Our sequencing customers turn DNA libraries into loaded chips by hand, which takes long days and invites mix-ups and contamination.
We want an enclosed bench robot that does this template preparation overnight.

1. One run takes two libraries to two loaded semiconductor chips, unattended, in up to 14 hours. Only disposables touch the sample.
2. It takes these consumables from above: two 96-tip racks and one 96-well plate to ANSI/SLAS (127.76 x 85.48 mm footprint, 9 mm pitch, 0.2 ml wells, plates 15 to 22 mm high); two cartridges of 82 x 92 mm, one kept below 10 °C; an eight-well strip at 21 mm pitch for magnetic bead separation; twelve recovery tubes that seat in 8.3 mm bores; two chips in adapters made for keyed seats of 25 x 24 mm.
3. It pipettes up to 200 µl, with tips that seal on a cone of 4.75 mm at its end.
4. The plate cycles between 4 and 99 °C at 1.5 °C/s or faster, with no condensation under its seal.
5. Tubes are spun at 800 g or more at their tips. The chips are spun too.
6. The inside is wiped with 70% alcohol and lit with 254 nm UV. Spills must not reach the electrics.
7. Nothing moves and no UV shines while it is open. It opens with less than 25 N, stays open, and one person can open it without power.
8. Shut, it covers at most 800 x 800 mm of bench. Open, it is at most 900 mm high. Mass is at most 75 kg.
9. It runs on 100 to 240 V and draws at most 10 A.
10. The main electronics can be exchanged from the rear.
11. We expect 300 a year. It is a premium instrument: reliability comes before price, but tooling must pay at that volume.
12. We have a sheet-metal shop, machining, painting and an assembly hall, and suppliers for plastics, rubber, castings, springs, circuit boards and motion parts.

# The design

**What a 14-hour run asks for**

The robot has to pipette, heat, chill, spin and separate beads with nobody there. The loads are small but varied. Pressing on a tip takes about 25 N, and a rotor turns at 4,000 rpm. The user's hand, spilled liquid and UV all reach the same deck.

**Everything hangs from one deck**

A single plate carries every station, so the arm has one reference. It is 640 x 527 x 8 mm aluminium tooling plate, 7.3 kg before its openings. Steel of that size would be 21 kg, too large a share of 75 kg.

The centrifuges sit below the deck, so their bowls surround the rotors. They set the deck's height: with its top 172 above the bench, the motors end 10.8 above the base.

The deck stands on four posts and is screwed to 2 mm steel side walls, which also line the chamber. A frame of 30 mm extrusions would make the machine about 770 wide. That is still allowed, but it would need a separate lining to be wipeable.

**An arm that gets out of the user's way**

A bridge running on both side walls would be stiffer, but it crosses the whole deck and cannot clear the hinged lids sideways. I choose a cantilever on the back wall that parks left or right. Travels are 448, 342 and 100 mm, on 12 mm steel profile rails with lead screws and stepper motors.

The two wall rails are 272.5 apart. With 25 N at full reach, 475 mm out, the tilt loads each with 25 x 475 / 272.5 = 44 N, besides the arm's weight.

The beam is 6061 plate, 8 thick and 150.5 high. It is stiff in bending but soft in twist, because the nozzle hangs 140 to one side. At the front, 25 N would twist it enough to lift the nozzle about 0.3 mm. The tip racks are therefore at the rear, where the loaded beam is at most 134 long and the figure falls to 0.1 mm.

**A pipette that only wets its tip**

A liquid-filled line to a remote pump would keep the head light, but it puts system liquid above the samples all night. An air piston in the head avoids that. A 4 mm piston with 18 mm of stroke moves π/4 x 4² x 18 = 226 µl. The actuator's last 6 mm of stroke pushes the tip off. Barrel and piston are turned 303 stainless, and the piston is polished where its O-ring runs.

**Heating 96 wells quickly**

The thermal block is relieved between its wells to about 125 J/K. Two 120 W Peltier modules give 240 / 125 = 1.9 °C/s from their electrical power alone when heating. Six disc-spring stacks of 700 N press on 5,000 mm² of module, which is 0.84 N/mm².

A finned sink and fan could fit in the 108 mm between modules and base, but would blow warm air beside the chilled cartridge. A pumped liquid loop carries the heat to a radiator at the rear instead. It passes the cartridge's cooler first, then the cycler's cold plate.

A sliding cover with a travel of 130 carries a heated platen forward over the plate. In the cover's last 13.5 mm, slanted slots cam the platen down by 10. Its springs allow 7.5 mm of float for the 7 mm spread in plate heights, and press with an estimated 56 to 98 N.

**Spinning tubes that must also be pipetted**

A fixed-angle rotor is simpler, but its tubes never stand upright under the pipette. Swinging buckets hang straight when still. A tube's tip at the end of its bucket's bore swings out to a radius of 50.5 mm, so 4,000 rpm gives 0.0505 x 419² / 9.81 = 903 g. Two rotors take six tubes each, and a third takes both chips. The bowls are spun from 2 mm aluminium and hang on rubber mounts.

**Beads held from the side**

Eight magnets rise 24 mm beside the strip's wells, and stop about 2.5 mm from the bores. Lowered, their centres are 16 below the wells, which frees the beads.

**A door that carries itself**

The front and part of the roof lift as one shell through 60°. Two 80 N gas springs act 54 mm from the pivots when shut and 76 mm when open, giving 8.7 and 12.1 N·m. Solenoid latches hold the door. A switch in each latch, both in series, enables the centrifuges and the UV lamp.

**Processes for 300 a year**

- The large skins, the fascia and the covers of head and cycler are polyurethane cast in silicone moulds, then painted. Steel injection tools of this size would not pay. Main skins are 4 mm thick; castings that are bonded together get 1.1 mm of room a side.
- Chassis sheets are laser-cut, and folded where they need flanges, with clinch nuts where nobody can hold a loose nut.
- Deck and back wall are routed from tooling plate. Blocks, rotors and arm plates are milled 6061.
- The tube buckets are the exception: twelve per machine makes 3,600 a year, enough for an injection mould.
- Seals made to drawing are moulded EPDM, or are cut on a die from EPDM and foam.

Motors, rails, Peltier modules, pump, radiator, 600 W supply, touchscreen computer, lamps, latches and gas springs are bought.

**Building it from the inside out**

The base gets its nuts and the power supply. On the bench, the deck receives its stations, the back wall, arm and controller, and is then lowered on to the base. The arm's covers, side walls, ceiling and rear frame follow, then the chin with the fascia, and the door. Skirt, side panels, top cover and rear panel close it. The front screws of the panels are driven through the door's window, so the pane is bonded in last.

**Check against the brief**

1. Two libraries to two chips in 14 hours: every station is there; the full run is to be tested. Only disposables touch the sample: met if the software stops each draw at 200 µl, as the piston moves only air.
2. Consumables: met for racks (nests 128.5 x 86.3), wells (9 pitch), cartridges (pockets 83 x 93), strip (21 pitch) and chips (seats 25 x 24). The tubes' bores taper from 8.4 to 8.1, so their fit is to be tested. Platen contact at 15 and 22 mm plate height is to be tested, because the yoke that carries it gives an estimated 1 to 2 mm. The float has only 0.5 mm to spare, so the yoke must be made stiffer. The cartridge below 10 °C is to be tested.
3. 200 µl: met, 226 µl of displacement. The nozzle's cone is 4.75 at its end. It comes down only 1.3 below the top of a tip rack, so the tips must stand proud of the rack; their seal is to be tested.
4. Temperature range, 1.5 °C/s and condensation: to be tested. Cooling is the less certain direction: it takes 125 x 1.5 = 188 W from the block alone, which the modules' data must confirm before release.
5. 800 g: met, 903 g at the tube's tip, and still 800 g if it sits 5.7 mm short of the bore's end. The chips spin in their own rotor.
6. Alcohol and UV: surfaces are painted, coated, anodised, plastic, stainless, zinc-plated or bare aluminium; to be tested over life. Polycarbonate and acetal degrade at 254 nm, so lids, tip bracket, pane and tip catch need a resistant coating or a replacement interval. Spills: to be tested. The cover's slots pierce the deck, so a drip tray hangs below them. A spout of 7.5 mm would be too large to enter the 6 x 4 drain hose, so the tray's spout is 10 mm outside, and the hose is glued 10 mm deep into its 6.2 mm bore.
7. Centrifuge drives and UV off when open: met by the series switches. The other drives would be stopped only by the controller's software, so I specify a relay on its board, held in by the same switches, that cuts their 24 V; to be tested. The model shows that board without its parts. Opening force is an estimated 7 N, and holding open is to be tested. Without power, a flat key left in a slot on each side holds back that latch, so one person can lift the door; to be tested. In that case "nothing moves" is missed, as a rotor may still be coasting. The servo drives therefore short their windings when power or the door circuit fails; that this stops a rotor before both keys are in has to be tested. The door circuit opens only as the door lifts, so both keys are engraved "Pull out the mains plug first". The model doesn't show the keys.
8. Footprint: met, 714 x 693 mm. Open height: met, about 807 mm. The door sweeps about 106 mm in front as it rises. Mass: to be weighed, against a budget of 68 kg.
9. Mains: to be tested. 600 W at 85% efficiency draws 7.1 A at 100 V if the supply's power factor is near 1.
10. Rear exchange: met for the controller. Six screws free the rear panel, and the 250 x 140 board comes out through a 280 x 187 opening. Missed for the power supply, whose screws are under the base, and for the touchscreen computer, which sits in the fascia. The supply must move on to the back wall, with the mains fuse shifted to make room; its 115 x 215 mm pass the rear frame's 207 x 270 opening. Its threads are in its underside, so a mounting plate that is screwed on from the rear has still to be worked out, as have wires that keep clear of the arm's cable loop. Its cooling there has to be tested. Would the buyer accept a computer exchanged from the front, with the chin's two screws reached from below?
11. Price and tooling: not costed; the moulds must be priced at 300 a year. Reliability: not shown; the lives of drives, seals and moving wires must be worked out.
12. Shops and suppliers: they cover most parts. Spinning, anodising and zinc plating still need a source, as do the bought cooling and electrical units.

Two more points are open. The centrifuge lids are splash covers without latches, so bowl and locked door are the guard. Containment is missed: pieces of a broken rotor could fly out through the lids' pipette openings, and the bowls, the door and its latches have still to be sized for their energy and tested. Steel bowls would add mass. The head passes only 2 mm under the UV lamp, but the ceiling's 2 mm sheet can sag 2.4 mm over its 640 mm span if its edges turn freely. It needs a stiffening flange, and the ceiling's sag must be measured.

The model that follows doesn't yet have a guard sized for a broken rotor, the supply's new place, or the stiffer yoke and ceiling. I will not release it without these four, tests of the relay and of the rotors' braking, and the buyer's answer on the computer.

design.py (build123d, millimetres) builds the pieces and their assembly, and ends with product, the parts list, where each made piece names the folder of its shop programs. Its other words: bodies: what moves as one, the first standing still; joins: how the copies of a body hold; joints: a tree, each at 0 in the pose drawn; stops: copies that meet at the end of a range; loops: pins that close a linkage; couples: gears, screws, belts and cables; followers: pushed along until they touch; springs: their two ends; order: each copy with the way it comes from, and how far; show: about six seconds of the product at work; yearly: how many are made in a year; spec: the ratings, loads, sizes and flows of such a product; harnesses: wires and cables with their ends, holds and runs, cut to length. Part 1 of 4:

FILE: design.py
"""Enclosed robot that prepares sequencing templates: pipette arm, thermal cycler, three centrifuges, magnet station."""
from functools import cache
from math import atan2, cos, degrees, hypot, radians, sin, tan, acos

from build123d import *


CUT, COMMON = Mode.SUBTRACT, Mode.INTERSECT
LEFT, RIGHT, FRONT, REAR, DOWN, UP = (-1, 0, 0), (1, 0, 0), (0, -1, 0), (0, 1, 0), (0, 0, -1), (0, 0, 1)
SIDES = (-1, 1)


def aim(at, z, x=None):
    """The place at a point, with the piece's z (and x) along the ways given."""
    return Location(Plane(at, x_dir=x, z_dir=z))


def square(a, b=None, u=0, v=0):
    """The four corners of an a x b pattern about (u, v)."""
    return [(u + i * a / 2, v + j * (b or a) / 2) for i in SIDES for j in SIDES]


# Skins
HALF, BACK, SKIN, CORNER, REAR_EDGE = 357, 348, 4, 52, 14
ROWS = [(-352, 7, 16, 554, 24), (0, 12, 12, 553, 20), (BACK, 40, 2, 546, 16)]  # y, belly, its rise, roof, its drop
NOSE_Y, NOSE_Z, NOSE_R = -343, 43, 2400  # the front is a cylinder about x
LOW_SEAM, HIGH_SEAM, SEAM = 182, 454, 2
DOOR_Y, ROOF_SEAM_Y, SEAM_LEAN, SEAM_R = -245, -135, 7, 80
FACE = (-352, 13, 20, 554, 24)  # the chin is deeper than the rim elsewhere
RIM, TRIM, FLANGE, REAR_RIM = 7, 22, 28, 20  # in from the outline
CAST_GAP = 1.1  # a side, where one casting is bonded into another
PANE_DEPTH, FRAME_DEPTH, FLANGE_DEPTH = 4, 7, 11  # back from the front
WINDOW_HALF, WINDOW_Z = 308, (222, 504)
RECESS_HALF, RECESS_Y, RECESS_Z, GRIP_Z = 155, -277, 56, 200
SCREEN = Pos(0, -306, 106) * Rot(54, 0, 0)
BUTTON = aim((241, -336, 135), FRONT)
RELEASE = (-195, 100)
FASCIA_LUGS = [(s * 290, -265) for s in SIDES]
SIDE_VENT = [(y, z) for k in range(24) for z in [251 + 6 * k] for y in range(31 + 7 * (k % 2), 288, 14) if 31 + 0.8 * k <= y <= 287 - 1.4 * k]
FEET, FOOT_H = square(590, 420, v=10), 10

# Chassis
SHEET, THIN, INNER, BASE_Z, CEILING_Z = 2, 1.5, 320, 50, 505
BASE_TOP, OUTER = BASE_Z + SHEET, INNER + SHEET
DECK_Z, DECK_T, DECK_FRONT = 172, 8, -272
UNDER = DECK_Z - DECK_T
WALL_Y, WALL_T, WALL_TOP = 245, 10, 485
BAY_Y = WALL_Y + WALL_T
FRAME_Y = BACK - SKIN
WALL_VENTS = [(52 - 60 * k + u, 235 + v) for k in range(4) for i in range(-5, 6) for j in range(-5, 6) for u, v in [(4.5 * i + 2.25 * (j % 2), 3.9 * j)] if hypot(u, v) < 18.5]
REAR_VENTS = [(s * (32 + 6.5 * i), 411 + 7 * j) for s in SIDES for i in range(39) for j in range(10) if (i + j) % 2]
REAR_WINDOWS = [(-295, -189, 408, 483), (-165, -15, 408, 483), (15, 64, 213, 483), (88, 295, 213, 483)]  # the bars between them show through the vents
HATCH = (-295, -15, 213, 400)  # the controller is serviced through it
FAN_PITCH, FAN_AT, COOLER_AT, TANK_AT, INLET_AT = 105, (187, 122), (-182, 122), (-81, 119), (287, 98)
GRILLE = [(FAN_AT[0] + 4.5 * i, FAN_AT[1] + 4.5 * j) for i in range(-10, 11) for j in range(-10, 11) if (i + j) % 2 and abs(i) + abs(j) < 18]
TANK_PORTS = (40, 13, -24)  # sight glass and two coolant couplings
COOLER_HOLES, TANK_HOLES, SUPPLY_HOLES = square(122, FAN_PITCH), [(0, 46), (0, -26)], square(50, 150)
DATA_AT = [(75 - 30 * k, 155) for k in range(3)]
SPACER = 4
SUPPLY, MAINS_FUSE = Pos(175, 125, BASE_TOP + SPACER), aim((235, BAY_Y, 260), REAR, RIGHT)
POSTS = [(-125, -262), (125, -262), (-280, 222), (105, 222)]  # carry the deck on the base
EARTHS = [("Base-1", Pos(285, 242, BASE_Z)), ("Base-1", Pos(295, 140, BASE_Z)), ("Right wall-1", aim((OUTER, 305, 125), LEFT)),
          ("Rear frame-1", aim((265, FRAME_Y, 165), FRONT)), ("Base-1", Pos(255, 195, BASE_Z))]  # the mains earth stud, then the bonding studs
EARTH_SEAT = SHEET + 0.5  # the rings lie on toothed washers
BOARD, BOARD_SIZE = aim((-148, BAY_Y + 10, 322), REAR, RIGHT), (250, 140)  # above the wet side
BOARD_HOLES, FUSE_PEG = [(x, y) for x in (-120, 0, 120) for y in (-65, 65)], (110, 41)

# Door gear
PIVOT, DOOR_OPEN, DOOR_ARM_X, DOOR_ARM_T = (40, 492), 60, 325, 5
STRUT_TOP, STRUT_FOOT, STRUT_X, STRUT_EYE = (-5, 426), (20, 260), 341, 6
DOOR_BOSSES, INSERT_HOLE = [(-252, 212), (-233, 365)], (5.9, 10)
LOCK_Y, LOCK_Z, LOCK_THROW, LOCK_LEAD = RELEASE[0], 160, 10, (-140, 110)
PLUNGER_AT = (-7.5, 10)  # the door switch in each lock, under the toe of the door arm
STRUT_SHUT = (Vector(STRUT_TOP) - STRUT_FOOT).length
STRUT_STROKE = ((Vector(STRUT_TOP) - PIVOT).rotate(Axis.Z, -DOOR_OPEN) + PIVOT - STRUT_FOOT).length - STRUT_SHUT

# Stations
WELLS = [(9 * i - 49.5, 9 * j - 31.5) for j in range(8) for i in range(12)]  # ANSI/SLAS 96 wells
SBS, NEST, NEST_FLOOR = (127.76, 85.48), (128.5, 86.3), 118  # ANSI/SLAS footprint and its nest
NESTS = [Pos(-228, 78), Pos(113, 78)]
POCKETS, POCKET, POCKET_FLOOR = [Pos(-230, -74), Pos(-230, -189)], (83, 93), 128
CHILLER_Z, PLUNGER_Z = POCKET_FLOOR - 8, POCKET_FLOOR + 4
SPINNERS = [Pos(-58, -186), Pos(167, -50), Pos(167, -190)]  # the chip centrifuge, then the recovery centrifuges
BOWL_R, BOWL_RIM, BOWL_Z, DAMPER_H, GASKET_T, GASKET_GAP = 57, 69.5, 120, 7, 1.5, 1.2
BOWL_TOP, SERVO_Z, NEST_TOP = UNDER - DAMPER_H, BOWL_Z - GASKET_GAP, UNDER - GASKET_GAP
PILOT, KEY_W, KEY_TO = 26, 2, 5  # hole for the motor's boot; DIN 6885 keyway for a shaft of 8
BOWL_HOLES, SERVO_HOLES, NEST_HOLES = square(93), square(27), square(80, 102)
LID_SEAT, SNAP_GROOVE = (120, 2.5), (116, UNDER + 1.5, 2)  # take the ported recovery lids: diameter and depth; diameter, floor and width
SWING_Z, ROTOR_Z, ROTOR_TOP = 152, 140, 156
SHAFT_TOP = ROTOR_TOP - SERVO_Z - 0.5
TUBE_R, CHIP_R, TUBE_LEDGE, CHIP_LEDGE = 32.5, 32, 6, 3  # pivot radii; how far the stop ledges lie from the pivots
CHIP_HALF, CHIP_EAR = 14, 21  # half widths of the chip bucket's tray and over its ears
TUBE_SEATS = [Rot(0, 0, 30 + 60 * k) * Pos(TUBE_R, 0, SWING_Z) for k in range(6)]
CHIP_SEATS = [Rot(0, 0, 90 + 180 * k) * Pos(CHIP_R, 0, SWING_Z) for k in range(2)]
LID_Z, LID_T, HINGE_L, HINGE_BACK, HINGE_RISE = DECK_Z + 1.5, 6, 35, 4.5, 4
HINGE_Z = LID_Z + LID_T / 2
LID_OPEN = 90 + degrees(acos(LID_T / 2 / hypot(HINGE_BACK, HINGE_RISE)) - atan2(HINGE_RISE, HINGE_BACK))
LIDS = {  # place, width to the hinge side, length, corner radius, hinges along the length
    "Chip lid": (SPINNERS[0], 144, 140, 40, (0,)),
    "Recovery cover": (Pos(167, -120), 134, 278, 45, (-60, 60)),
    "Tip bracket": (NESTS[0] * Rot(0, 0, 90), 110, 150, 10, (0,))}
HINGES = [place * Pos(w / 2 + LID_T, y, HINGE_Z) for place, w, _, _, ys in LIDS.values() for y in ys]
BRACKET_SPRING, SPRING_LEG, SPRING_LEAN, SPRING_HALF = (0.8, 2.1, 11), 8, 17, 4.7  # wire, coil radius and turns
CATCH, CATCH_T, CATCH_TRAVEL, CATCH_PINS = NESTS[0] * Pos(58, -72, DECK_Z), 11.4, 6, (-13, 0)
STRIP, STRIP_WELLS, STRIP_TOP = Pos(63, -143), [21 * k - 73.5 for k in range(8)], DECK_Z + 3
MAGNET_X, MAGNET_Z, POST_YS = 12.5, 123, (-42, 42)
STROKE, REACH, ACTUATOR_HOLES = 24, 17.5, square(23)  # size 11 linear actuator: travel, flange to rod shoulder
LIFTER_Z = MAGNET_Z - REACH
LIFTER = STRIP * Pos(MAGNET_X, 0, LIFTER_Z)

# Thermal cycler
CYCLER, BEZEL_T, BLOCK_TOP, PELTIER_T, PELTIER_X = Pos(-58, -48), 6, 176.5, 4, 27
WELL, WELL_POST, RELIEF = (5.6, 2.6, 10), 6.6, 6.2  # mouth, tip and depth of the 17 degree cone for 0.2 ml tubes
TRENCH, BEZEL_HOLES = (130, 88), square(76, 105)  # clears the skirt of an ANSI/SLAS plate
BLOCK_SCREWS, DISC_STACK, BLOCK_SEAL_T = [(x, s * 27) for x in (-36, 0, 36) for s in SIDES], 5.25, 5.5
COLD_TOP, COLD_SIZE = UNDER - PELTIER_T, (140, 118, 16)
COLD_Z, CHANNEL_Z, CHANNEL_Y, CHANNEL_X = COLD_TOP - COLD_SIZE[2], COLD_TOP - COLD_SIZE[2] / 2, 13, 54
CHANNELS = [*[(aim((-COLD_SIZE[0] / 2, s * CHANNEL_Y, CHANNEL_Z), LEFT, DOWN), 130) for s in SIDES], (aim((CHANNEL_X, -COLD_SIZE[1] / 2, CHANNEL_Z), FRONT), 78)]  # mouth, depth
LEAD_Y, CUT_OUT_X, COOLANT_PROBE = 29, 18, aim((COLD_SIZE[0] / 2, 30, CHANNEL_Z), RIGHT)
COVER_HALF, COVER_TRAVEL, YOKE_X, YOKE_Y, YOKE_T = 87, 130, 77, 212, 3
CAM_RUN, CAM_DROP, CAM_Z = 13.5, 10, 202
PLATEN_Y, PLATEN_Z, PLATEN_SIZE, PLATEN_FLOAT = COVER_TRAVEL - CAM_RUN, 189.5, (116, 76, 8), 7.5  # presses plates 15 to 22 high
CARRIER_Y, CARRIER_TOP, RETURN_SEATS = (PLATEN_Y - 48, PLATEN_Y + 56), PLATEN_Z + 20, (PLATEN_Y + 52, PLATEN_Y + 104)
ROLLERS, PLATEN_PINS = [(PLATEN_Y + s * 30, CAM_Z) for s in SIDES], [(PLATEN_Y + s * 12, PLATEN_Z + 4) for s in SIDES]
PLATEN_SPRINGS, RETURN_Z = square(98, 52, v=PLATEN_Y), PLATEN_Z + 10
STOP_POSTS, COVER_RIBS = [(s * 69, -52) for s in SIDES], (122, 205)
DRIP_FLOOR, DRIP_EARS, DRIP_TIE, DRAIN = 122, square(188, 164, v=143), (-5, 140), CYCLER * Pos(45, 64)

# Arm
RAIL_H, RAIL_END, BLOCK_HOLES = 13, 29, square(20)  # size 12 miniature guide
AXIS_H, MOTOR_HOLES, FOOT_HOLES, NUT_SIDE = 25.5, square(31), [(-8, 17), (8, 17)], 29  # NEMA 17
ARM_X, ARM_HALF, ARM_Z, ARM_FRONT, BEAM_X, BEAM_T = -163.5, 30, (224, 380), -222, 20.5, 8
CARRIAGE_Y, CARRIAGE_TOP = WALL_Y - RAIL_H - 10, WALL_TOP + 2
X_TRAVEL, Y_TRAVEL, Z_TRAVEL = 448, 342, 100
NOZZLE_OUT, NOZZLE_Y, NOZZLE_Z = 116, 111.5, 272
ARM, HEAD = Pos(ARM_X, 0), Pos(ARM_X - NOZZLE_OUT, NOZZLE_Y)
HEAD_X, HEAD_T, HEAD_Y, HEAD_TOP = 74, 8, (-20, 52), 480
NECK_Y, SADDLE_Y, SADDLE_Z, SADDLE_W, Y_SCREW_Z = NOZZLE_Y + 38, NOZZLE_Y + 42, 362, 28, 322
BARREL_L, PISTON_D, DOSE, EJECT_SPRING = 50, 4, 18, 29.5  # 18 mm of stroke moves 226 microlitres
BARREL_BORES = [(6.5, BARREL_L - 2), (4.5, 16), (2, 0)]  # diameter and lower end of seal seat, bore and air passage
SHELF_Z, CONE_L, PRESSURE_PORT = NOZZLE_Z + BARREL_L, 11, aim((5.5, 0, 40), RIGHT)
PORT_SEAT = (5.5, 0.8)  # diameter and depth: the pressure sensor squeezes an O-ring 3 x 1 by a fifth
EJECTOR_TOP = SHELF_Z + YOKE_T + EJECT_SPRING + SHEET
COLLAR_Z = EJECTOR_TOP + DOSE
PUMP_Z = COLLAR_Z + 10 + REACH
SLIDE_Z, Z_MOTOR_Z = (SHELF_Z + PUMP_Z) / 2, PUMP_Z + 20
PUMP = HEAD * aim((0, 0, PUMP_Z), DOWN, RIGHT)
X_RAILS = [aim((ARM_X, WALL_Y, z), FRONT, RIGHT) for z in (DECK_Z + AXIS_H, 470)]
RAIL_PINS = [rail * Pos(x, -8.5) for rail in X_RAILS for x in (40, X_TRAVEL - 40)]  # the rails are set down on them, and so lie parallel
Y_RAIL = ARM * aim((BEAM_X, SADDLE_Y, SADDLE_Z), LEFT, FRONT)
Z_RAIL = HEAD * aim((HEAD_X, 0, SLIDE_Z), LEFT, DOWN)
COVER_RAIL = CYCLER * aim((0, YOKE_Y, UNDER), DOWN, FRONT)
X_MOTOR = aim((-235, CARRIAGE_Y - 9.5, DECK_Z + AXIS_H), RIGHT, REAR)
Y_MOTOR = ARM * aim((BEAM_X - AXIS_H, 176, Y_SCREW_Z), FRONT, UP)
Z_MOTOR = HEAD * aim((HEAD_X - AXIS_H, NUT_SIDE, Z_MOTOR_Z), DOWN, FRONT)
COVER_MOTOR = CYCLER * aim((NUT_SIDE, 266, UNDER - AXIS_H), FRONT, LEFT)
MOTORS = {"X": X_MOTOR, "Y": Y_MOTOR, "Z": Z_MOTOR, "Cover": COVER_MOTOR}
NUTS = {"X": X_MOTOR * Pos(0, 0, ARM_X - X_MOTOR.position.X) * Rot(0, 0, 90),
        "Y": Y_MOTOR * Pos(0, 0, Y_MOTOR.position.Y - SADDLE_Y),
        "Z": Z_MOTOR * Pos(0, 0, Z_MOTOR.position.Z - SLIDE_Z),
        "Cover": COVER_MOTOR * Pos(0, 0, COVER_MOTOR.position.Y - COVER_RAIL.position.Y)}
GUIDES = {"X": (X_RAILS, X_TRAVEL, 75), "Y": ([Y_RAIL], Y_TRAVEL, 100), "Z": ([Z_RAIL], Z_TRAVEL, 50), "Cover": ([COVER_RAIL], COVER_TRAVEL, 50)}
LEADS = {"X": (8, 560), "Y": (8, 405), "Z": (2, 185), "Cover": (2, 205)}  # lead and length of each screw
LIGHT, UV_LAMP, CAMERA = (aim((0, y, CEILING_Z), DOWN, RIGHT) for y in (-110, -15, -72))
COVER_POSTS, COVER_POST = [(69 * k, 197) for k in (-3, -1, 1, 3)], 48  # standoffs under the drive cover, and their length
TRAY_Z = 420
LOOP_X, ANCHOR_REACH = ARM_X + BEAM_X - RAIL_H - YOKE_T, 7
ANCHORS = {  # screwed tie anchors at the ends of the travelling wires: what each stands on, where, the way it faces, the way the wires run
    "a3": ("Cable tray-1", (78, BAY_Y + 20, TRAY_Z), UP, RIGHT), "a4": ("Cable arm-1", (ARM_X - 25, BAY_Y + 20, CARRIAGE_TOP + SHEET), UP, RIGHT),
    "a7": ("Long standoff-1", (LOOP_X, -12, 238), LEFT, REAR), "a8": ("Saddle-1", (LOOP_X, SADDLE_Y, 293), LEFT, REAR),
    "k1": ("Cover yoke-1", (CYCLER * Pos(YOKE_T - YOKE_X, 193, 182)).position, RIGHT, UP),
    "k2": ("Cover yoke-1", (CYCLER * Pos(-57, YOKE_Y - 5, UNDER - RAIL_H - YOKE_T)).position, DOWN, REAR)}
BOARD_POSTS = [BOARD * Pos(x, y, -10) for x, y in BOARD_HOLES]
LOOP_POST, HEAD_POST = aim((ARM_X + BEAM_X, *ANCHORS["a7"][1][1:]), LEFT), HEAD * aim((HEAD_X, -3, Z_MOTOR_Z - 17), LEFT)
PUMP_POST = HEAD * Pos(28, -13, PUMP_Z)


def rail_holes(axis):
    _, travel, pitch = GUIDES[axis]
    count = (travel + 20) // pitch
    return [(travel / 2 + pitch * (k - count / 2), 0) for k in range(count + 1)]


def rear(at, y=FRAME_Y):
    return aim((at[0], y, at[1]), REAR, RIGHT)


def tie_place(point, out, way):
    """The place of a tie mount."""
    return aim(point, out, Vector(way).cross(Vector(out)))


def above(places, points, z):
    """Screws with their heads up, at the points of each place."""
    return [place * Pos(x, y, z) for place in places for x, y in points]


def below(places, points, z):
    return [place * Rot(180, 0, 0) for place in above(places, points, z)]


def flanks(x, points, out=1):
    """Screws at (y, z) on both sides, heads outward or inward."""
    return [aim((s * x, y, z), (s * out, 0, 0)) for s in SIDES for y, z in points]


HERE = Location()
LOCKS = [aim((s * (OUTER + 13), LOCK_Y, LOCK_Z), UP, RIGHT) for s in SIDES]
STANDARDS = {"Cap": "ISO4762", "Button": "ISO7380", "Countersunk": "ISO10642", "Tapping": "TAPPING"}
PITCH = {2.5: 0.45, 3: 0.5, 4: 0.7, 5: 0.8}
CLEARANCE = {2.5: 2.9, 2.9: 3.4, 3: 3.4, 4: 4.5, 4.2: 4.8, 5: 5.5}
SCREWS = {  # joint: screw, places of the heads' bearing faces; the threadlocker on centrifuges, drives, arm and door gear is left out
    "feet": ("Cap screw M5x50", below([HERE], FEET, FOOT_H / 2)),
    "base": ("Button screw M4x8", flanks(OUTER, [(y, 64) for y in (-270, 0, 270)])),
    "deck": ("Button screw M4x10", flanks(OUTER, [(y, DECK_Z - DECK_T / 2) for y in (-255, 0, 160)])),
    "post tops": ("Countersunk screw M4x16", above([HERE], POSTS, DECK_Z)),
    "post feet": ("Button screw M4x10", below([HERE], POSTS, BASE_Z)),
    "back wall": ("Button screw M4x10", flanks(OUTER, [(WALL_Y + WALL_T / 2, z) for z in (230, 445)])),
    "back wall foot": ("Cap screw M4x16", below([HERE], [(x, WALL_Y + WALL_T / 2) for x in (-260, -90, 90, 260)], UNDER)),
    "ceiling": ("Button screw M4x8", flanks(OUTER, [(y, PIVOT[1]) for y in (-70, 190)])),
    "rear frame": ("Button screw M4x8", flanks(OUTER, [(328, z) for z in (130, 470)])),
    "rear panel": ("Button screw M4x8", [rear((x, z), FRAME_Y + SHEET) for x in (-311, 0, 311) for z in (260, 491)]),
    "side panels": ("Tapping screw 4.2x13", flanks(INNER, [(-90, 196), (72, 435), (285, 435), (275, 196)], -1)),
    "top cover": ("Tapping screw 4.2x13", flanks(INNER, [(72, 468), (285, 468)], -1)),
    "fascia": ("Button screw M4x10", above([HERE], FASCIA_LUGS, DECK_Z + 5)),
    "chin": ("Cap screw M4x10", below([HERE], [(s * 230, -285) for s in SIDES], BASE_Z - 6)),
    "door arms": ("Button screw M4x12", flanks(DOOR_ARM_X, DOOR_BOSSES, -1)),
    "pivots": ("Button screw M5x20", flanks(DOOR_ARM_X + DOOR_ARM_T + 1.2, [PIVOT])),
    "strut tops": ("Button screw M5x20", flanks(STRUT_X + STRUT_EYE / 2 + 1.2, [STRUT_TOP])),
    "strut feet": ("Button screw M5x30", flanks(STRUT_X + STRUT_EYE / 2 + 1.2, [STRUT_FOOT])),
    "locks": ("Button screw M4x6", flanks(OUTER + 2, [(LOCK_Y + s * 20, LOCK_Z - 25) for s in SIDES])),
    "screen": ("Tapping screw 2.9x9.5", below([SCREEN], square(184, 50), -12)),
    "supply": ("Button screw M4x10", below([SUPPLY], SUPPLY_HOLES, -SHEET - SPACER)),
    "mains fuse": ("Cap screw M3x8", above([MAINS_FUSE], [(-13, 0), (13, 0)], 3)),
    "deck earth": ("Button screw M4x8", [rear((285, DECK_Z - DECK_T / 2), BAY_Y + 1.5)]),
    "board": ("Cap screw M3x6", above([BOARD], BOARD_HOLES, 1.6)),
    "rear fan": ("Button screw M4x8", above([rear(FAN_AT)], square(FAN_PITCH), 0)),
    "radiator": ("Button screw M4x8", above([rear(COOLER_AT)], COOLER_HOLES, 0)),
    "tank": ("Button screw M3x6", above([rear(TANK_AT)], TANK_HOLES, 0)),
    "inlet": ("Button screw M3x6", above([rear(INLET_AT)], [(-20, 0), (20, 0)], 3)),
    "data": ("Button screw M3x6", above(map(rear, DATA_AT), [(0, -15), (0, 15)], 2)),
    "light": ("Button screw M3x6", above([LIGHT], [(-245, 0), (245, 0)], 2)),
    "uv lamp": ("Button screw M3x6", above([UV_LAMP], [(-250, 18), (250, 18)], 2)),
    "camera": ("Button screw M3x6", above([CAMERA], [(0, -20), (0, 20)], 2)),
    "tray": ("Cap screw M3x6", [rear((x, TRAY_Z - 14), BAY_Y + SHEET) for x in (-180, 80)]),
    "nests": ("Cap screw M3x10", below(NESTS, NEST_HOLES, NEST_TOP - 4)),
    "drip tray": ("Cap screw M3x8", below([CYCLER], DRIP_EARS, UNDER - 4)),
    "jackets": ("Cap screw M3x8", below(POCKETS, square(114, 98), UNDER - 4)),
    "chiller": ("Cap screw M3x12", below(POCKETS[:1], [(-26, 0), (26, 0)], CHILLER_Z - PELTIER_T - 4)),
    "bowls": ("Button screw M3x5", below(SPINNERS, BOWL_HOLES, BOWL_TOP - SHEET)),
    "servos": ("Button screw M4x10", above(SPINNERS, SERVO_HOLES, BOWL_Z + SHEET + 0.8)),
    "hinges": ("Cap screw M3x10", above(HINGES, [(9.5, -12), (9.5, 12)], 1)),
    "strip": ("Countersunk screw M3x20", above([STRIP], [(MAGNET_X, y) for y in POST_YS], STRIP_TOP)),
    "lifter plate": ("Cap screw M3x12", below([LIFTER], [(0, y) for y in POST_YS], 0)),
    "lifter": ("Cap screw M2.5x6", above([LIFTER], ACTUATOR_HOLES, YOKE_T)),
    "bezel": ("Countersunk screw M4x25", above([CYCLER], BEZEL_HOLES, DECK_Z + BEZEL_T)),
    "block": ("Cap screw M3x30", below([CYCLER], BLOCK_SCREWS, COLD_Z - DISC_STACK)),
    "heated cover": ("Cap screw M3x8", [CYCLER * place for place in flanks(YOKE_X + 5, [(y, 200) for y in COVER_RIBS])]),
    **{f"{a} rail": ("Cap screw M3x8", above(GUIDES[a][0], rail_holes(a), 3.5)) for a in GUIDES},
    **{f"{a} block": ("Cap screw M3x10", above(GUIDES[a][0], BLOCK_HOLES, RAIL_H + 7)) for a in ("X", "Y")},
    **{f"{a} block": ("Cap screw M3x6", above(GUIDES[a][0], BLOCK_HOLES, RAIL_H + YOKE_T)) for a in ("Z", "Cover")},
    **{f"{a} motor": ("Cap screw M3x6", above([MOTORS[a]], MOTOR_HOLES, YOKE_T)) for a in MOTORS},
    **{f"{a} bracket": ("Cap screw M3x8", [MOTORS[a] * aim((x, YOKE_T - AXIS_H, z), REAR) for x, z in FOOT_HOLES]) for a in MOTORS},
    **{f"{a} nut": ("Cap screw M3x20", [NUTS[a] * aim((s * 10, 4.5, 0), REAR) for s in SIDES]) for a in NUTS},
    "drive cover": ("Button screw M3x6", above([HERE], COVER_POSTS, DECK_Z + COVER_POST + THIN)),
    "beam": ("Cap screw M4x20", [ARM * rear((BEAM_X + BEAM_T / 2, z), WALL_Y - RAIL_H) for z in (240, 302, 364)]),
    "cable arm": ("Button screw M3x8", above([ARM], [(x, CARRIAGE_Y + 5) for x in (-24, 4)], CARRIAGE_TOP + SHEET)),
    "end plate": ("Cap screw M3x8", [ARM * aim((BEAM_X + BEAM_T / 2, ARM_FRONT - SHEET, Y_SCREW_Z + s * 14), FRONT) for s in SIDES]),
    "outer cover": ("Button screw M3x6", [ARM * aim((ARM_HALF, y, 260), RIGHT) for y in (-30, 190)]),
    "inner cover": ("Button screw M3x6", below([ARM], [(BEAM_X + BEAM_T / 2, y) for y in (-180, -130, -10)], ARM_Z[0])),
    "arm cap": ("Countersunk screw M3x10", [ARM * aim((ARM_HALF + 3, ARM_FRONT + 7, z), RIGHT) for z in (260, 350)]),
    "head plate": ("Cap screw M4x16", [HEAD * aim((HEAD_X, NECK_Y - NOZZLE_Y + s * 9, SADDLE_Z), LEFT) for s in SIDES]),
    "head cover": ("Button screw M3x8", [HEAD * aim((HEAD_X + HEAD_T / 2, HEAD_Y[0] - 3, z), FRONT) for z in (250, 460)]),
    "pump": ("Cap screw M2.5x6", above([PUMP], ACTUATOR_HOLES, YOKE_T)),
    "barrel": ("Cap screw M3x6", below([HEAD], [(0, -9), (0, 9)], SHELF_Z - 3)),
}
SENSORS = {"X": aim((ARM_X - 42, WALL_Y, 222), FRONT, RIGHT), "Y": ARM * aim((BEAM_X, SADDLE_Y + 30, 293), LEFT, FRONT),
           "Z": HEAD * aim((HEAD_X, -14, PUMP_Z + 4), LEFT, DOWN), "Cover": CYCLER * aim((-25, YOKE_Y + 27, UNDER), DOWN, FRONT)}
SCREWS |= {f"{a} sensor": ("Cap screw M3x10", above([place], [(0, 0)], 5)) for a, place in SENSORS.items()}
SCREWS |= {f"{tie} anchor": ("Button screw M3x5", [tie_place(*where) * Pos(0, 0, 2)]) for tie, (_, *where) in ANCHORS.items()}
CLINCH = {3: (4.2, 6.3, 1.5), 4: (5.4, 7.9, 2), 5: (6.4, 8.7, 2)}  # self-clinching nuts: hole, body, height
CLINCHED = {  # sheet: its joints, and the grip from the screws' heads to the nuts
    "Base": {"feet": BASE_TOP - FOOT_H / 2, "base": 4, "chin": 8},
    **dict.fromkeys(("Left wall", "Right wall"), {"strut feet": STRUT_X + STRUT_EYE / 2 + 1.2 - INNER, "locks": 4}),
    "Ceiling": dict.fromkeys(("ceiling", "light", "uv lamp", "camera"), 4), "Rear frame": {"rear frame": 4, "rear panel": 4, "inlet": 5, "data": 4}}


# Sketches and features
def rect(u0, u1, v0, v1, r=0):
    with BuildSketch() as s, Locations(((u0 + u1) / 2, (v0 + v1) / 2)):
        RectangleRounded(abs(u1 - u0), abs(v1 - v0), r) if r else Rectangle(abs(u1 - u0), abs(v1 - v0))
    return s.sketch


def pads(w, h, r=0, at=((0, 0),)):
    with BuildSketch() as s, Locations(*at):
        RectangleRounded(w, h, r) if r else Rectangle(w, h)
    return s.sketch


def slots(w, h, at=((0, 0),)):
    with BuildSketch() as s, Locations(*at):
        SlotOverall(w, h)
    return s.sketch


def discs(d, at=((0, 0),)):
    with BuildSketch() as s, Locations(*at):
        Circle(d / 2)
    return s.sketch


def outline(*corners):
    """A polygon; a corner's third number is its radius."""
    with BuildSketch() as s:
        Polygon(*[c[:2] for c in corners], align=None)
        for u, v, r in (c for c in corners if len(c) > 2):
            fillet(s.vertices().sort_by_distance((u, v, 0))[0], r)
    return s.sketch


def folded(t, *points):
    """The section of sheet that lies to the left of a right-angled line, bent at an inside radius of t."""
    ways = [(Vector(b) - a).normalized() for a, b in zip(points, points[1:])]
    near, far = [], []
    for point, a, b in zip(points, [Vector()] + ways, ways + [Vector()]):
        turn, other = a.cross(b).Z, Vector(point) + Vector(UP).cross(a + b) * t
        near.append((*point, t * (1.5 + turn / 2)) if turn else point)
        far.append((other.X, other.Y, t * (1.5 - turn / 2))[:3 if turn else 2])
    return outline(*near, *far[::-1])


def prism(sketch, axis, start, end, mode=Mode.ADD):
    """Extrudes a sketch, drawn in (y, z), (x, z) or (x, y), along X, Y or Z."""
    plane, way = {"X": (Plane.YZ, RIGHT), "Y": (Plane.XZ, REAR), "Z": (Plane.XY, UP)}[axis]
    return extrude(Pos(Vector(way) * min(start, end)) * (plane * sketch), abs(end - start), dir=way, mode=mode)


def turned(*points, mode=Mode.ADD):
    """Revolves a profile of (diameter, z) about Z."""
    return revolve(Plane.XZ * outline(*[(d / 2, *rest) for d, *rest in points]), Axis.Z, mode=mode)


def blind(place, d, depth):
    """A drilled hole with its point."""
    revolve(place * (Plane.XZ * outline((0, 0), (d / 2, 0), (d / 2, -depth), (0, -depth - 0.3 * d))), place.z_axis, mode=CUT)


def size_of(name):
    return [float(v) for v in name.split()[-1].lstrip("M").split("x")]


def along(joint, d, start, end, frame=HERE, mode=CUT, side=0):
    """A hole or boss on each screw of a joint, from start to end below its head."""
    with Locations(*[frame.inverse() * place * Pos(0, 0, -(start + end) / 2) for place in SCREWS[joint][1] if place.position.X * side >= 0]):
        Cylinder(d / 2, end - start, mode=mode)


def clear(*joints, frame=HERE):
    for joint in joints:
        name, places = SCREWS[joint]
        d, length = size_of(name)
        along(joint, CLEARANCE[d], 0, length, frame)
        if "Countersunk" in name:
            with Locations(*[frame.inverse() * place for place in places]):
                Cone(0, 1.12 * d, 1.12 * d, align=(Align.CENTER, Align.CENTER, Align.MAX), mode=CUT)


def clinch(sheet):
    for joint, grip in CLINCHED[sheet].items():
        along(joint, CLINCH[size_of(SCREWS[joint][0])[0]][0], 0, grip)


def pilot(joint):
    """Diameter and depth of the hole for a tapping screw."""
    d, length = size_of(SCREWS[joint][0])
    return round(0.8 * d, 1), length + 0.5


def tap(*joints, frame=HERE, through=False):
    for joint in joints:
        d, length = size_of(SCREWS[joint][0])
        if d in PITCH:
            along(joint, d, 0, length + (8 if through else 1.6 * PITCH[d]), frame)
            along(joint, d - PITCH[d], 0, length + 3.4 * PITCH[d], frame)
        else:
            for place in SCREWS[joint][1]:
                blind(place, *pilot(joint))


def stud_seats(places, depth, frame=HERE):
    """M3 holes for the studs of standoffs, dampers and rollers."""
    for place in places:
        extrude(frame.inverse() * place * discs(3), -depth, mode=CUT)
        extrude(frame.inverse() * place * discs(2.5), -depth - 0.9, mode=CUT)


# Skins: cast polyurethane, painted
def profile(row, inset=0):
    """The housing's section: crowned roof and belly, upright sides, round corners."""
    _, belly, rise, roof, drop = row
    x, low, high = HALF - inset, belly + inset, roof - inset
    rise, drop = rise * (x / HALF) ** 2, drop * (x / HALF) ** 2
    with BuildSketch() as s:
        with BuildLine():
            ThreePointArc((-x, low + rise), (0, low), (x, low + rise))
            Line((x, low + rise), (x, high - drop))
            ThreePointArc((x, high - drop), (0, high), (-x, high - drop))
            Line((-x, high - drop), (-x, low + rise))
        make_face()
        fillet(s.vertices(), CORNER - inset)
    return s.sketch


def behind(depth, mode=COMMON):
    """Keeps, or cuts, what lies deeper than this behind the curved front."""
    prism(discs(2 * (NOSE_R - depth), [(NOSE_Y + NOSE_R, NOSE_Z)]), "X", -400, 400, mode)


def front_plate(inset, start, end):
    with BuildPart() as p:
        prism(profile(FACE, inset), "Y", -360, -250)
        behind(start)
        behind(end, CUT)
    return p.part


def body(inset):
    with BuildPart() as p:
        loft([Plane.XZ.offset(inset * (row[0] == BACK) - row[0]) * profile(row, inset) for row in ROWS])
        fillet(p.faces().sort_by(Axis.Y)[-1].edges(), REAR_EDGE - inset)
        behind(FLANGE_DEPTH + SKIN if inset else 0)
    return p.part


@cache
def shell():
    with BuildPart() as p:
        add(body(0))
        fillet(p.faces().sort_by(Axis.Y)[0].edges(), 3)
        add(body(SKIN), mode=CUT)
        add(front_plate(RIM, -5, FLANGE_DEPTH), mode=CUT)
        prism(profile(FACE, FLANGE), "Y", -360, -250, CUT)
        prism(profile(ROWS[-1], REAR_RIM) & rect(-400, 400, LOW_SEAM, 600), "Y", BACK - 10, BACK + 1, CUT)
    return p.part


def front_zone(grow):
    """Door and chin seen from the side, grown or shrunk by half or a quarter of a seam."""
    lean = tan(radians(SEAM_LEAN))
    return outline((-400, 0), (DOOR_Y + grow - LOW_SEAM * lean, 0), (DOOR_Y + grow + (HIGH_SEAM - LOW_SEAM) * lean, HIGH_SEAM - grow, SEAM_R - grow),
                   (ROOF_SEAM_Y + 1.25 * grow, HIGH_SEAM - grow), (ROOF_SEAM_Y + 1.25 * grow, 600), (-400, 600))


def storey(low, high):
    return rect(-400, 400, low + SEAM / 2, high - SEAM / 2)


def make_top_cover():
    with BuildPart() as p:
        add(shell())
        prism(storey(HIGH_SEAM, 600) - front_zone(SEAM / 2), "X", -400, 400, COMMON)
        along("top cover", 12, SHEET, HALF - INNER - 2, mode=Mode.ADD)
        tap("top cover")
    return p.part


def side_panel(side):
    plan = [(HALF, -250), (HALF, BACK, REAR_EDGE), (HALF - REAR_RIM, BACK), (HALF - REAR_RIM, FRAME_Y), (HALF - SKIN, FRAME_Y, REAR_EDGE - SKIN), (HALF - SKIN, -250)]
    with BuildPart() as p:
        prism(outline(*[(side * x, *rest) for x, *rest in plan]), "Z", LOW_SEAM + SEAM / 2, HIGH_SEAM - SEAM / 2)
        prism(front_zone(SEAM / 2), "X", -400, 400, CUT)
        along("side panels", 12, SHEET, HALF - INNER - 2, mode=Mode.ADD, side=side)
        tap("side panels")
        prism(discs(3.5, SIDE_VENT), "X", side * (HALF - 6), side * (HALF + 1), CUT)
    return p.part


def make_left_panel():
    return side_panel(-1)


def make_right_panel():
    return side_panel(1)


def octagon(at):
    return Pos(at) * outline((50, -29), (50, 29), (29, 50), (-29, 50), (-50, 29), (-50, -29), (-29, -50), (29, -50))


def inlet_flange(grow=0):
    x, z = 31 + 1.5 * grow, 12 + grow
    return outline((x, 0, 5), (15, z, 3), (-15, z, 3), (-x, 0, 5), (-15, -z, 3), (15, -z, 3))


def make_skirt():
    with BuildPart() as p:
        add(shell())
        prism(storey(0, LOW_SEAM) - front_zone(SEAM / 4), "X", -400, 400, COMMON)
        prism(discs(22, FEET), "Z", FOOT_H, BASE_Z)
        clear("feet")
        prism(DRAIN * discs(16), "Z", 0, BASE_Z, CUT)
        prism(pads(12, 4, 1.5, [RELEASE]), "X", -400, 400, CUT)
        for window in octagon(FAN_AT), octagon(COOLER_AT), pads(42, 110, 2, [TANK_AT]), pads(84, 41, 2, DATA_AT[1:2]), Pos(INLET_AT) * inlet_flange(1):
            prism(window, "Y", FRAME_Y - 1, BACK + 1, CUT)
        for joint in "rear fan", "radiator":
            along(joint, 9, -SKIN - 1, 1)
    return p.part


def make_chin():
    with BuildPart() as p:
        add(shell())
        prism(storey(0, LOW_SEAM) & front_zone(-SEAM / 4), "X", -400, 400, COMMON)
        along("chin", 16, -28, 6, mode=Mode.ADD)
        clear("chin")
        along("chin", 9, -40, 0)
    return p.part


def make_door_shell():
    with BuildPart() as p:
        add(shell())
        prism(storey(LOW_SEAM, 600) & front_zone(-SEAM / 2), "X", -400, 400, COMMON)
        along("door arms", 16, DOOR_ARM_T, HALF - DOOR_ARM_X - 2, mode=Mode.ADD)
        for place in flanks(DOOR_ARM_X + DOOR_ARM_T, DOOR_BOSSES, -1):
            blind(place, *INSERT_HOLE)
    return p.part


def trim(low, high):
    with BuildPart() as p:
        add(front_plate(RIM + CAST_GAP, 1.5, FRAME_DEPTH))
        prism(profile(FACE, TRIM), "Y", -360, -250, CUT)
        prism(storey(low, high), "X", -400, 400, COMMON)
    return p.part


def make_door_trim():
    return trim(LOW_SEAM, 600)


def make_fascia_trim():
    return trim(0, LOW_SEAM)


def make_door_frame():
    with BuildPart() as p:
        prism(rect(-RECESS_HALF - 12, RECESS_HALF + 12, -360, RECESS_Y + SKIN), "Z", LOW_SEAM, GRIP_Z + SKIN)
        prism(rect(-RECESS_HALF, RECESS_HALF, -360, RECESS_Y), "Z", LOW_SEAM, GRIP_Z, CUT)  # finger pocket
        behind(FRAME_DEPTH + 1)
        add(front_plate(RIM + CAST_GAP, FRAME_DEPTH, FLANGE_DEPTH))
        prism(rect(-WINDOW_HALF, WINDOW_HALF, *WINDOW_Z, 18), "Y", -360, -250, CUT)
        prism(storey(LOW_SEAM, 600), "X", -400, 400, COMMON)
    return p.part


def make_pane():
    notch = outline((-RECESS_HALF - 4, LOW_SEAM), (RECESS_HALF + 4, LOW_SEAM), (RECESS_HALF - 14, GRIP_Z, 10), (14 - RECESS_HALF, GRIP_Z, 10))
    with BuildPart() as p:
        prism((profile(FACE, TRIM + 1.5) & storey(LOW_SEAM + 0.5, 600)) - notch, "Y", -360, -250)
        behind(PANE_DEPTH)
        behind(FRAME_DEPTH, CUT)
    return p.part


def recess(grow):
    with BuildPart() as p:
        prism(rect(-RECESS_HALF - grow, RECESS_HALF + grow, RECESS_Z - grow, 250, 24 + grow), "Y", -360, RECESS_Y + grow)
        split(bisect_by=Plane(SCREEN).offset(-grow))
    return p.part


def make_fascia():
    with BuildPart() as p:
        add(recess(SKIN))
        prism(rect(-INNER - 5, INNER + 5, -360, RECESS_Y + SKIN), "Z", LOW_SEAM - 5, LOW_SEAM)  # sill
        prism(rect(1 - INNER, INNER - 1, RECESS_Y, RECESS_Y + SKIN), "Z", UNDER, LOW_SEAM)
        behind(FRAME_DEPTH + 1)
        add(front_plate(RIM + CAST_GAP, FRAME_DEPTH, FLANGE_DEPTH))
        add(front_plate(TRIM + CAST_GAP, PANE_DEPTH, FRAME_DEPTH + 2))
        prism(storey(0, LOW_SEAM), "X", -400, 400, COMMON)
        add(recess(0), mode=CUT)
        extrude(SCREEN * pads(156, 94, 1), -20, mode=CUT)
        along("screen", 9, 2, 9, mode=Mode.ADD)
        tap("screen")
        prism(pads(20, 20, 2, FASCIA_LUGS), "Z", DECK_Z, DECK_Z + 5)
        prism(slots(6, CLEARANCE[4], FASCIA_LUGS), "Z", DECK_Z, DECK_Z + 5, CUT)
        extrude(BUTTON * discs(28), -7)
        extrude(BUTTON * discs(23), 5, mode=CUT)
        extrude(BUTTON * discs(19.3), -7, mode=CUT)
    return p.part


# Chassis: laser-cut, folded and powder-coated sheet
def studs(sheet):
    return {f"Earth stud-{k}": place for k, (host, place) in enumerate(EARTHS, 1) if host == f"{sheet}-1"}


def stud_holes(sheet):
    for place in studs(sheet).values():
        extrude(place * discs(4), SHEET, mode=CUT)


def make_base():
    with BuildPart() as p:
        prism(folded(SHEET, (-INNER, 73), (-INNER, BASE_Z), (INNER, BASE_Z), (INNER, 73)), "Y", -298, 310)
        clinch("Base")
        clear("supply", "post feet")
        prism(DRAIN * discs(10), "Z", BASE_Z, BASE_TOP, CUT)
        stud_holes("Base")
    return p.part


def side_wall(side):
    with BuildPart() as p:
        top = CEILING_Z + SHEET
        prism(outline((-295, 54, 4), (335, 54, 4), (335, top, 4), (-207, top, 4), (-245, 175, 4), (-295, 175, 4)), "X", side * INNER, side * OUTER)
        clear("base", "deck", "back wall", "ceiling", "rear frame", "side panels", "top cover", "pivots")
        clinch("Left wall")
        prism(discs(10, [LOCK_LEAD]), "X", -OUTER, OUTER, CUT)
    return p.part


def make_left_wall():
    return side_wall(-1)


def make_right_wall():
    with BuildPart() as p:
        add(side_wall(1))
        extrude(X_MOTOR * discs(10), 600, mode=CUT)
        stud_holes("Right wall")
        prism(discs(2.5, WALL_VENTS), "X", INNER, OUTER, CUT)
    return p.part


def make_ceiling():
    with BuildPart() as p:
        top = CEILING_Z + SHEET
        prism(folded(SHEET, (INNER, 482), (INNER, top), (-INNER, top), (-INNER, 482)), "Y", -125, WALL_Y - 1)
        clinch("Ceiling")
        clear("pivots")
    return p.part


def make_rear_frame():
    with BuildPart() as p:
        prism(folded(SHEET, (INNER, 318), (INNER, FRAME_Y), (-INNER, FRAME_Y), (-INNER, 318)), "Z", 62, 502)
        clinch("Rear frame")
        stud_holes("Rear frame")
        clear("rear fan", "radiator", "tank")
        for window in (*[rect(*span, 10) for span in (*REAR_WINDOWS, HATCH)], octagon(COOLER_AT), pads(28, 21, 1, [INLET_AT]), pads(17, 20, 1, DATA_AT),
                       discs(17, [(TANK_AT[0], TANK_AT[1] + z) for z in TANK_PORTS]), discs(4.3, GRILLE)):
            prism(window, "Y", FRAME_Y - SHEET, FRAME_Y, CUT)
    return p.part


def make_rear_panel():
    with BuildPart() as p:
        prism(profile(ROWS[-1], REAR_RIM + 1) & storey(LOW_SEAM, 600), "Y", FRAME_Y, FRAME_Y + SHEET)
        clear("rear panel")
        prism(discs(6.5, REAR_VENTS), "Y", FRAME_Y, FRAME_Y + SHEET, CUT)
    return p.part


def make_cable_tray():
    with BuildPart() as p:
        prism(folded(SHEET, (BAY_Y + 40, TRAY_Z + 16), (BAY_Y + 40, TRAY_Z), (BAY_Y, TRAY_Z), (BAY_Y, TRAY_Z - 22)), "X", -220, 120)
        clear("tray")
        tap("a3 anchor")
    return p.part


def make_door_arm():
    """The toe at its lower end stands behind the lock's bolt and presses the plunger of its door switch."""
    (y, z), toe = PIVOT, LOCK_Y + 6.5
    with BuildPart() as p:
        prism(outline((y + 18, z + 4, 12), (y - 3, z + 18, 12), (-70, 356, 20), (-242, 384, 5), (-265, 196, 5), (-243, 196, 5), (-220, 352, 12),
                      (-86, 333, 8), (toe, 183, 4), (toe, LOCK_Z + 3), (-170, LOCK_Z + 3, 4)), "X", DOOR_ARM_X, DOOR_ARM_X + DOOR_ARM_T)
        along("pivots", 8, 0, 10)
        tap("strut tops")
        clear("door arms")
    return p.part


def bush(collar, eye):
    with BuildPart() as p:
        turned((5.2, 0), (14, 0), (14, collar), (7.95, collar), (7.95, collar + eye + 0.2), (5.2, collar + eye + 0.2))
    return p.part


def make_pivot_bush():
    return bush(DOOR_ARM_X - OUTER, DOOR_ARM_T)


def make_strut_bush():
    return bush(STRUT_X - STRUT_EYE / 2 - DOOR_ARM_X - DOOR_ARM_T, STRUT_EYE)


def make_anchor_bush():
    return bush(STRUT_X - STRUT_EYE / 2 - OUTER, STRUT_EYE)


# Deck and its stations
def nest_outline(grow, r):
    """The rack's footprint with a finger notch at each end."""
    return pads(NEST[0] + 2 * grow, NEST[1] + 2 * grow, r) + pads(NEST[0] + 24 + 2 * grow, 36 + 2 * grow, 6 + grow)


def make_deck():
    with BuildPart() as p:
        prism(rect(-INNER, INNER, DECK_FRONT, BAY_Y), "Z", UNDER, DECK_Z)
        ways = rect(YOKE_X - 7, YOKE_X + 4, 61, 233, 5.4) + rect(-YOKE_X - 4, 16 - YOKE_X, 55, 233, 5.4)
        for window in (*[place * nest_outline(1.5, 5.5) for place in NESTS], pads(POCKET[0] + 2, POCKET[1] + 2, 6.5, POCKETS), discs(2 * BOWL_R, SPINNERS),
                       STRIP * pads(16, 168, 5.5), CYCLER * pads(*TRENCH, 4.5), CYCLER * ways):
            prism(window, "Z", UNDER, DECK_Z, CUT)
        prism(pads(130, 76, 14, POCKETS), "Z", DECK_Z - 5, DECK_Z, CUT)  # finger scoops
        (seat, depth), (groove, floor, width) = LID_SEAT, SNAP_GROOVE
        for place in SPINNERS[1:]:
            prism(place * (discs(seat) + rect(-66, 0, -9, 9, 4.5)), "Z", DECK_Z - depth, DECK_Z, CUT)  # the recess takes the lid's tab
            prism(place * discs(groove), "Z", floor, floor + width, CUT)
        prism(CYCLER * discs(6, STOP_POSTS), "Z", UNDER, DECK_Z, CUT)
        extrude(CATCH * discs(3, [(0, y) for y in CATCH_PINS]), -DECK_T, mode=CUT)
        clear("back wall foot", "strip", "bezel", "post tops")
        tap("hinges", "X bracket", "fascia", through=True)
        tap("deck", "nests", "jackets", "drip tray", "Cover rail", "Cover bracket", "Cover sensor", "deck earth")
        stud_seats(below(SPINNERS, BOWL_HOLES, UNDER), 5.6)
        stud_seats(above([HERE], COVER_POSTS, DECK_Z), DECK_T)
    return p.part


def make_deck_post():
    with BuildPart() as p:
        prism(discs(12), "Z", BASE_TOP, UNDER)
        tap("post tops", "post feet", frame=Pos(POSTS[0]))
    return p.part


def make_drip_tray():
    """Catches what runs through the yoke's ways, and drains it to the bench."""
    half, front, back = YOKE_X + 9, 51, 254
    with BuildPart() as p:
        prism(rect(-half, half, front, back, 8), "Z", DRIP_FLOOR - 3, UNDER)
        prism(pads(22, 12, 3, DRIP_EARS), "Z", UNDER - 4, UNDER)
        prism(rect(3 - half, half - 3, front + 3, back - 3, 5), "Z", DRIP_FLOOR, UNDER, CUT)
        prism(rect(3 - half, half - 3, front, back), "Z", DRIP_FLOOR + 10, UNDER, CUT)
        prism(Pos(DRIP_TIE[1], DRIP_FLOOR) * (rect(-5, 5, 0, 5) - rect(-3, 3, 0, 3)), "X", DRIP_TIE[0] - 2.5, DRIP_TIE[0] + 2.5)  # takes a cable tie
        prism(CYCLER.inverse() * DRAIN * discs(10), "Z", DRIP_FLOOR - 15, DRIP_FLOOR)
        prism(CYCLER.inverse() * DRAIN * discs(3.5), "Z", DRIP_FLOOR - 15, DRIP_FLOOR, CUT)
        prism(CYCLER.inverse() * DRAIN * discs(6.2), "Z", DRIP_FLOOR - 15, DRIP_FLOOR - 5, CUT)  # the drain hose is glued in
        clear("drip tray", frame=CYCLER)
    return p.part


def nest_flange():
    return nest_outline(6, 7) + pads(94, 112, 5)


def make_tip_nest():
    with BuildPart() as p:
        prism(nest_outline(3, 4), "Z", NEST_FLOOR - 3, NEST_TOP)
        prism(nest_flange(), "Z", NEST_TOP - 4, NEST_TOP)
        prism(nest_outline(0, 1), "Z", NEST_FLOOR, NEST_TOP, CUT)  # SBS nest
        chamfer(p.faces().sort_by(Axis.Z)[-1].inner_wires()[0].edges(), 0.8)
        clear("nests", frame=NESTS[0])
    return p.part


def make_nest_gasket():  # squeezed by a fifth between nest and deck
    with BuildPart() as p:
        prism(nest_flange() - nest_outline(1.5, 5.5) - discs(3.4, NEST_HOLES), "Z", 0, GASKET_T)
    return p.part


def make_cartridge_pocket():
    w, h = POCKET
    with BuildPart() as p:
        prism(pads(w + 12, h + 12, 8), "Z", CHILLER_Z, UNDER - 3)
        prism(pads(w, h, 6.5), "Z", POCKET_FLOOR, UNDER, CUT)
        prism(discs(5, [(0, PLUNGER_Z)]), "X", -w, w, CUT)  # M5 ball plungers snap the cartridge in as it comes level
        prism(discs(2.1, [(0, CHILLER_Z + 4)]), "Y", h / 2 - 5, h, CUT)
        tap("chiller", frame=POCKETS[0])
    return p.part


def make_pocket_jacket():
    w, h = POCKET
    with BuildPart() as p:
        prism(pads(w + 20, h + 20, 12), "Z", CHILLER_Z - 3, UNDER)
        prism(pads(w + 42, h + 16, 5), "Z", UNDER - 4, UNDER)
        prism(pads(w + 12.4, h + 12.4, 8), "Z", CHILLER_Z, UNDER, CUT)
        prism(pads(40.4, 40.4) + rect(0, 42, 9, 19, 2), "Z", CHILLER_Z - 3, CHILLER_Z, CUT)  # locates the Peltier module and passes its leads
        prism(discs(6, [(0, CHILLER_Z + 4)]), "Y", 0, h, CUT)
        clear("jackets", "chiller", frame=POCKETS[0])
    return p.part


def make_bowl():
    with BuildPart() as p:
        section = folded(SHEET, (PILOT / 2, BOWL_Z), (BOWL_R + SHEET, BOWL_Z), (BOWL_R + SHEET, BOWL_TOP - SHEET), (BOWL_RIM, BOWL_TOP - SHEET))
        revolve(Plane.XZ * section, Axis.Z)
        clear("bowls", "servos", frame=SPINNERS[0])
    return p.part


def make_bowl_gasket():  # its soft lip closes the gap to the deck and lets the bowl sway on its dampers
    with BuildPart() as p:
        turned((120, 0), (125, 0), (125, 1.2), (121.8, 1.2), (118.4, DAMPER_H + 0.5), (116, DAMPER_H + 0.5))
    return p.part

def make_motor_boot():
    """Squeezed by a fifth between motor and bowl. Its neck ends under the rotor, so the bowl holds 150 ml."""
    neck = ROTOR_Z - BOWL_Z
    with BuildPart() as p:
        turned((22, 0), (50, 0), (50, GASKET_T), (PILOT, GASKET_T), (PILOT, 4.5), (17.5, 9), (17, neck), (13.5, neck), (14, 7.5), (22, 3))
        prism(discs(4.2, SERVO_HOLES), "Z", 0, GASKET_T, CUT)
    return p.part


def rotor(d, seats, pocket, window, pin, span):
    """A disc with a pocket for each bucket. The ledge in it stops the bucket both hanging and swung out."""
    with BuildPart() as p:
        prism(discs(d) - discs(8) - rect(0, KEY_TO, -KEY_W / 2, KEY_W / 2), "Z", ROTOR_Z, ROTOR_TOP)
        for seat in seats:
            extrude(seat * pocket, 20, mode=CUT)
            extrude(seat * window, 20, both=True, mode=CUT)
            extrude(seat * Pos(0, 0, -pin / 2) * pads(pin + 0.1, span, pin / 2 - 0.2), 20, mode=CUT)
    return p.part


def make_recovery_rotor():
    return rotor(83, TUBE_SEATS, Pos(0, 0, -TUBE_LEDGE) * rect(-15, 20, -6.3, 6.3, 3.2), rect(-TUBE_LEDGE, 20, -6.3, 6.3, 3.2), 3, 21)


def make_chip_rotor():
    tray, ears = CHIP_HALF + 0.3, CHIP_EAR + 0.3
    side = [(30, ears), (-CHIP_LEDGE, ears, 2.1), (-CHIP_LEDGE, tray, 2.6), (-18, tray, 3.2)]
    window = outline(*side, *[(x, -y, *r) for x, y, *r in side[::-1]])
    with BuildPart() as p:
        add(rotor(104, CHIP_SEATS, Pos(0, 0, -CHIP_LEDGE) * rect(-18, 30, -ears, ears, 3.2), window, 2.5, 54))
        prism(discs(3.5, [(40, 0)]) + discs(2.5, [(-39.2, -4), (-39.2, 4)]), "Z", ROTOR_Z, ROTOR_TOP, CUT)  # balanced marks: seat 1 lies anticlockwise of the single hole
    return p.part


def make_tube_bucket():
    """The tube stands 8 above the rotor, and is gripped between the two tongues that stop the swing."""
    with BuildPart() as p:
        turned((8.4, 8), (11.86, 8), (12, 0), (11.85, -8), (8, -20), (0, -20), (0, -18), (4.6, -18), (8.1, -8))
        for s in SIDES:
            prism(outline((s * 2.5, 2.5), (s * 7, 2.5), (s * 7, 9), (s * 1.8, 9)), "X", -7, 7, CUT)
            prism(discs(3), "Y", s * 5, s * 9)
    return p.part


def make_chip_bucket():
    """The tray hangs well under the pins, so that it swings right out. It is lifted by its ears."""
    with BuildPart() as p:
        with BuildSketch(Plane.XY.offset(-15)) as s:
            RectangleRounded(30, 2 * CHIP_HALF, 4)
            RectangleRounded(2 * CHIP_LEDGE, 2 * CHIP_EAR, 2.2)
            fillet(s.vertices().sort_by_distance((0, 0, -15))[:4], 2.6)
        extrude(amount=11)
        prism(pads(2 * CHIP_LEDGE, 2 * CHIP_EAR, 2.2) - pads(40, 2 * CHIP_HALF), "Z", -4, 12)
        prism(outline((-12.5, -12, 2.6), (12.5, -12, 2.6), (12.5, 7, 2.6), (7.5, 12, 2.6), (-12.5, 12, 2.6)), "Z", -13, 0, CUT)  # keyed corner
        prism(discs(2.5), "Y", -CHIP_EAR, CHIP_EAR, CUT)
        prism(discs(2.6, [(-4, -8), (4, -8)]), "X", -15, 15, CUT)  # round seats for the adapter's four tabs
    return p.part


def lid(name, openings):
    _, w, length, r, hinges = LIDS[name]
    with BuildPart() as p:
        with BuildSketch(Plane.XY.offset(LID_Z)) as s:
            RectangleRounded(w, length, r)
            add(pads(3 * LID_T, 23.6, 2.5, [(w / 2, y) for y in hinges]))
            fillet([v for v in s.vertices() if abs(v.X - w / 2) < 0.01 and min(abs(v.Y - y) for y in hinges) < 12], 2.1)
            add(openings, mode=CUT)
        extrude(amount=LID_T)
        prism(discs(3.1, [(w / 2 + LID_T, HINGE_Z)]), "Y", -length, length, CUT)
    return p.part


def make_chip_lid():
    return lid("Chip lid", pads(29, 29, 8, [(-29, 37), (29, 37)]) + pads(29, 25, 8, [(-29, 1), (29, 1)]) + pads(41, 38, 9, [(0, -35)]))
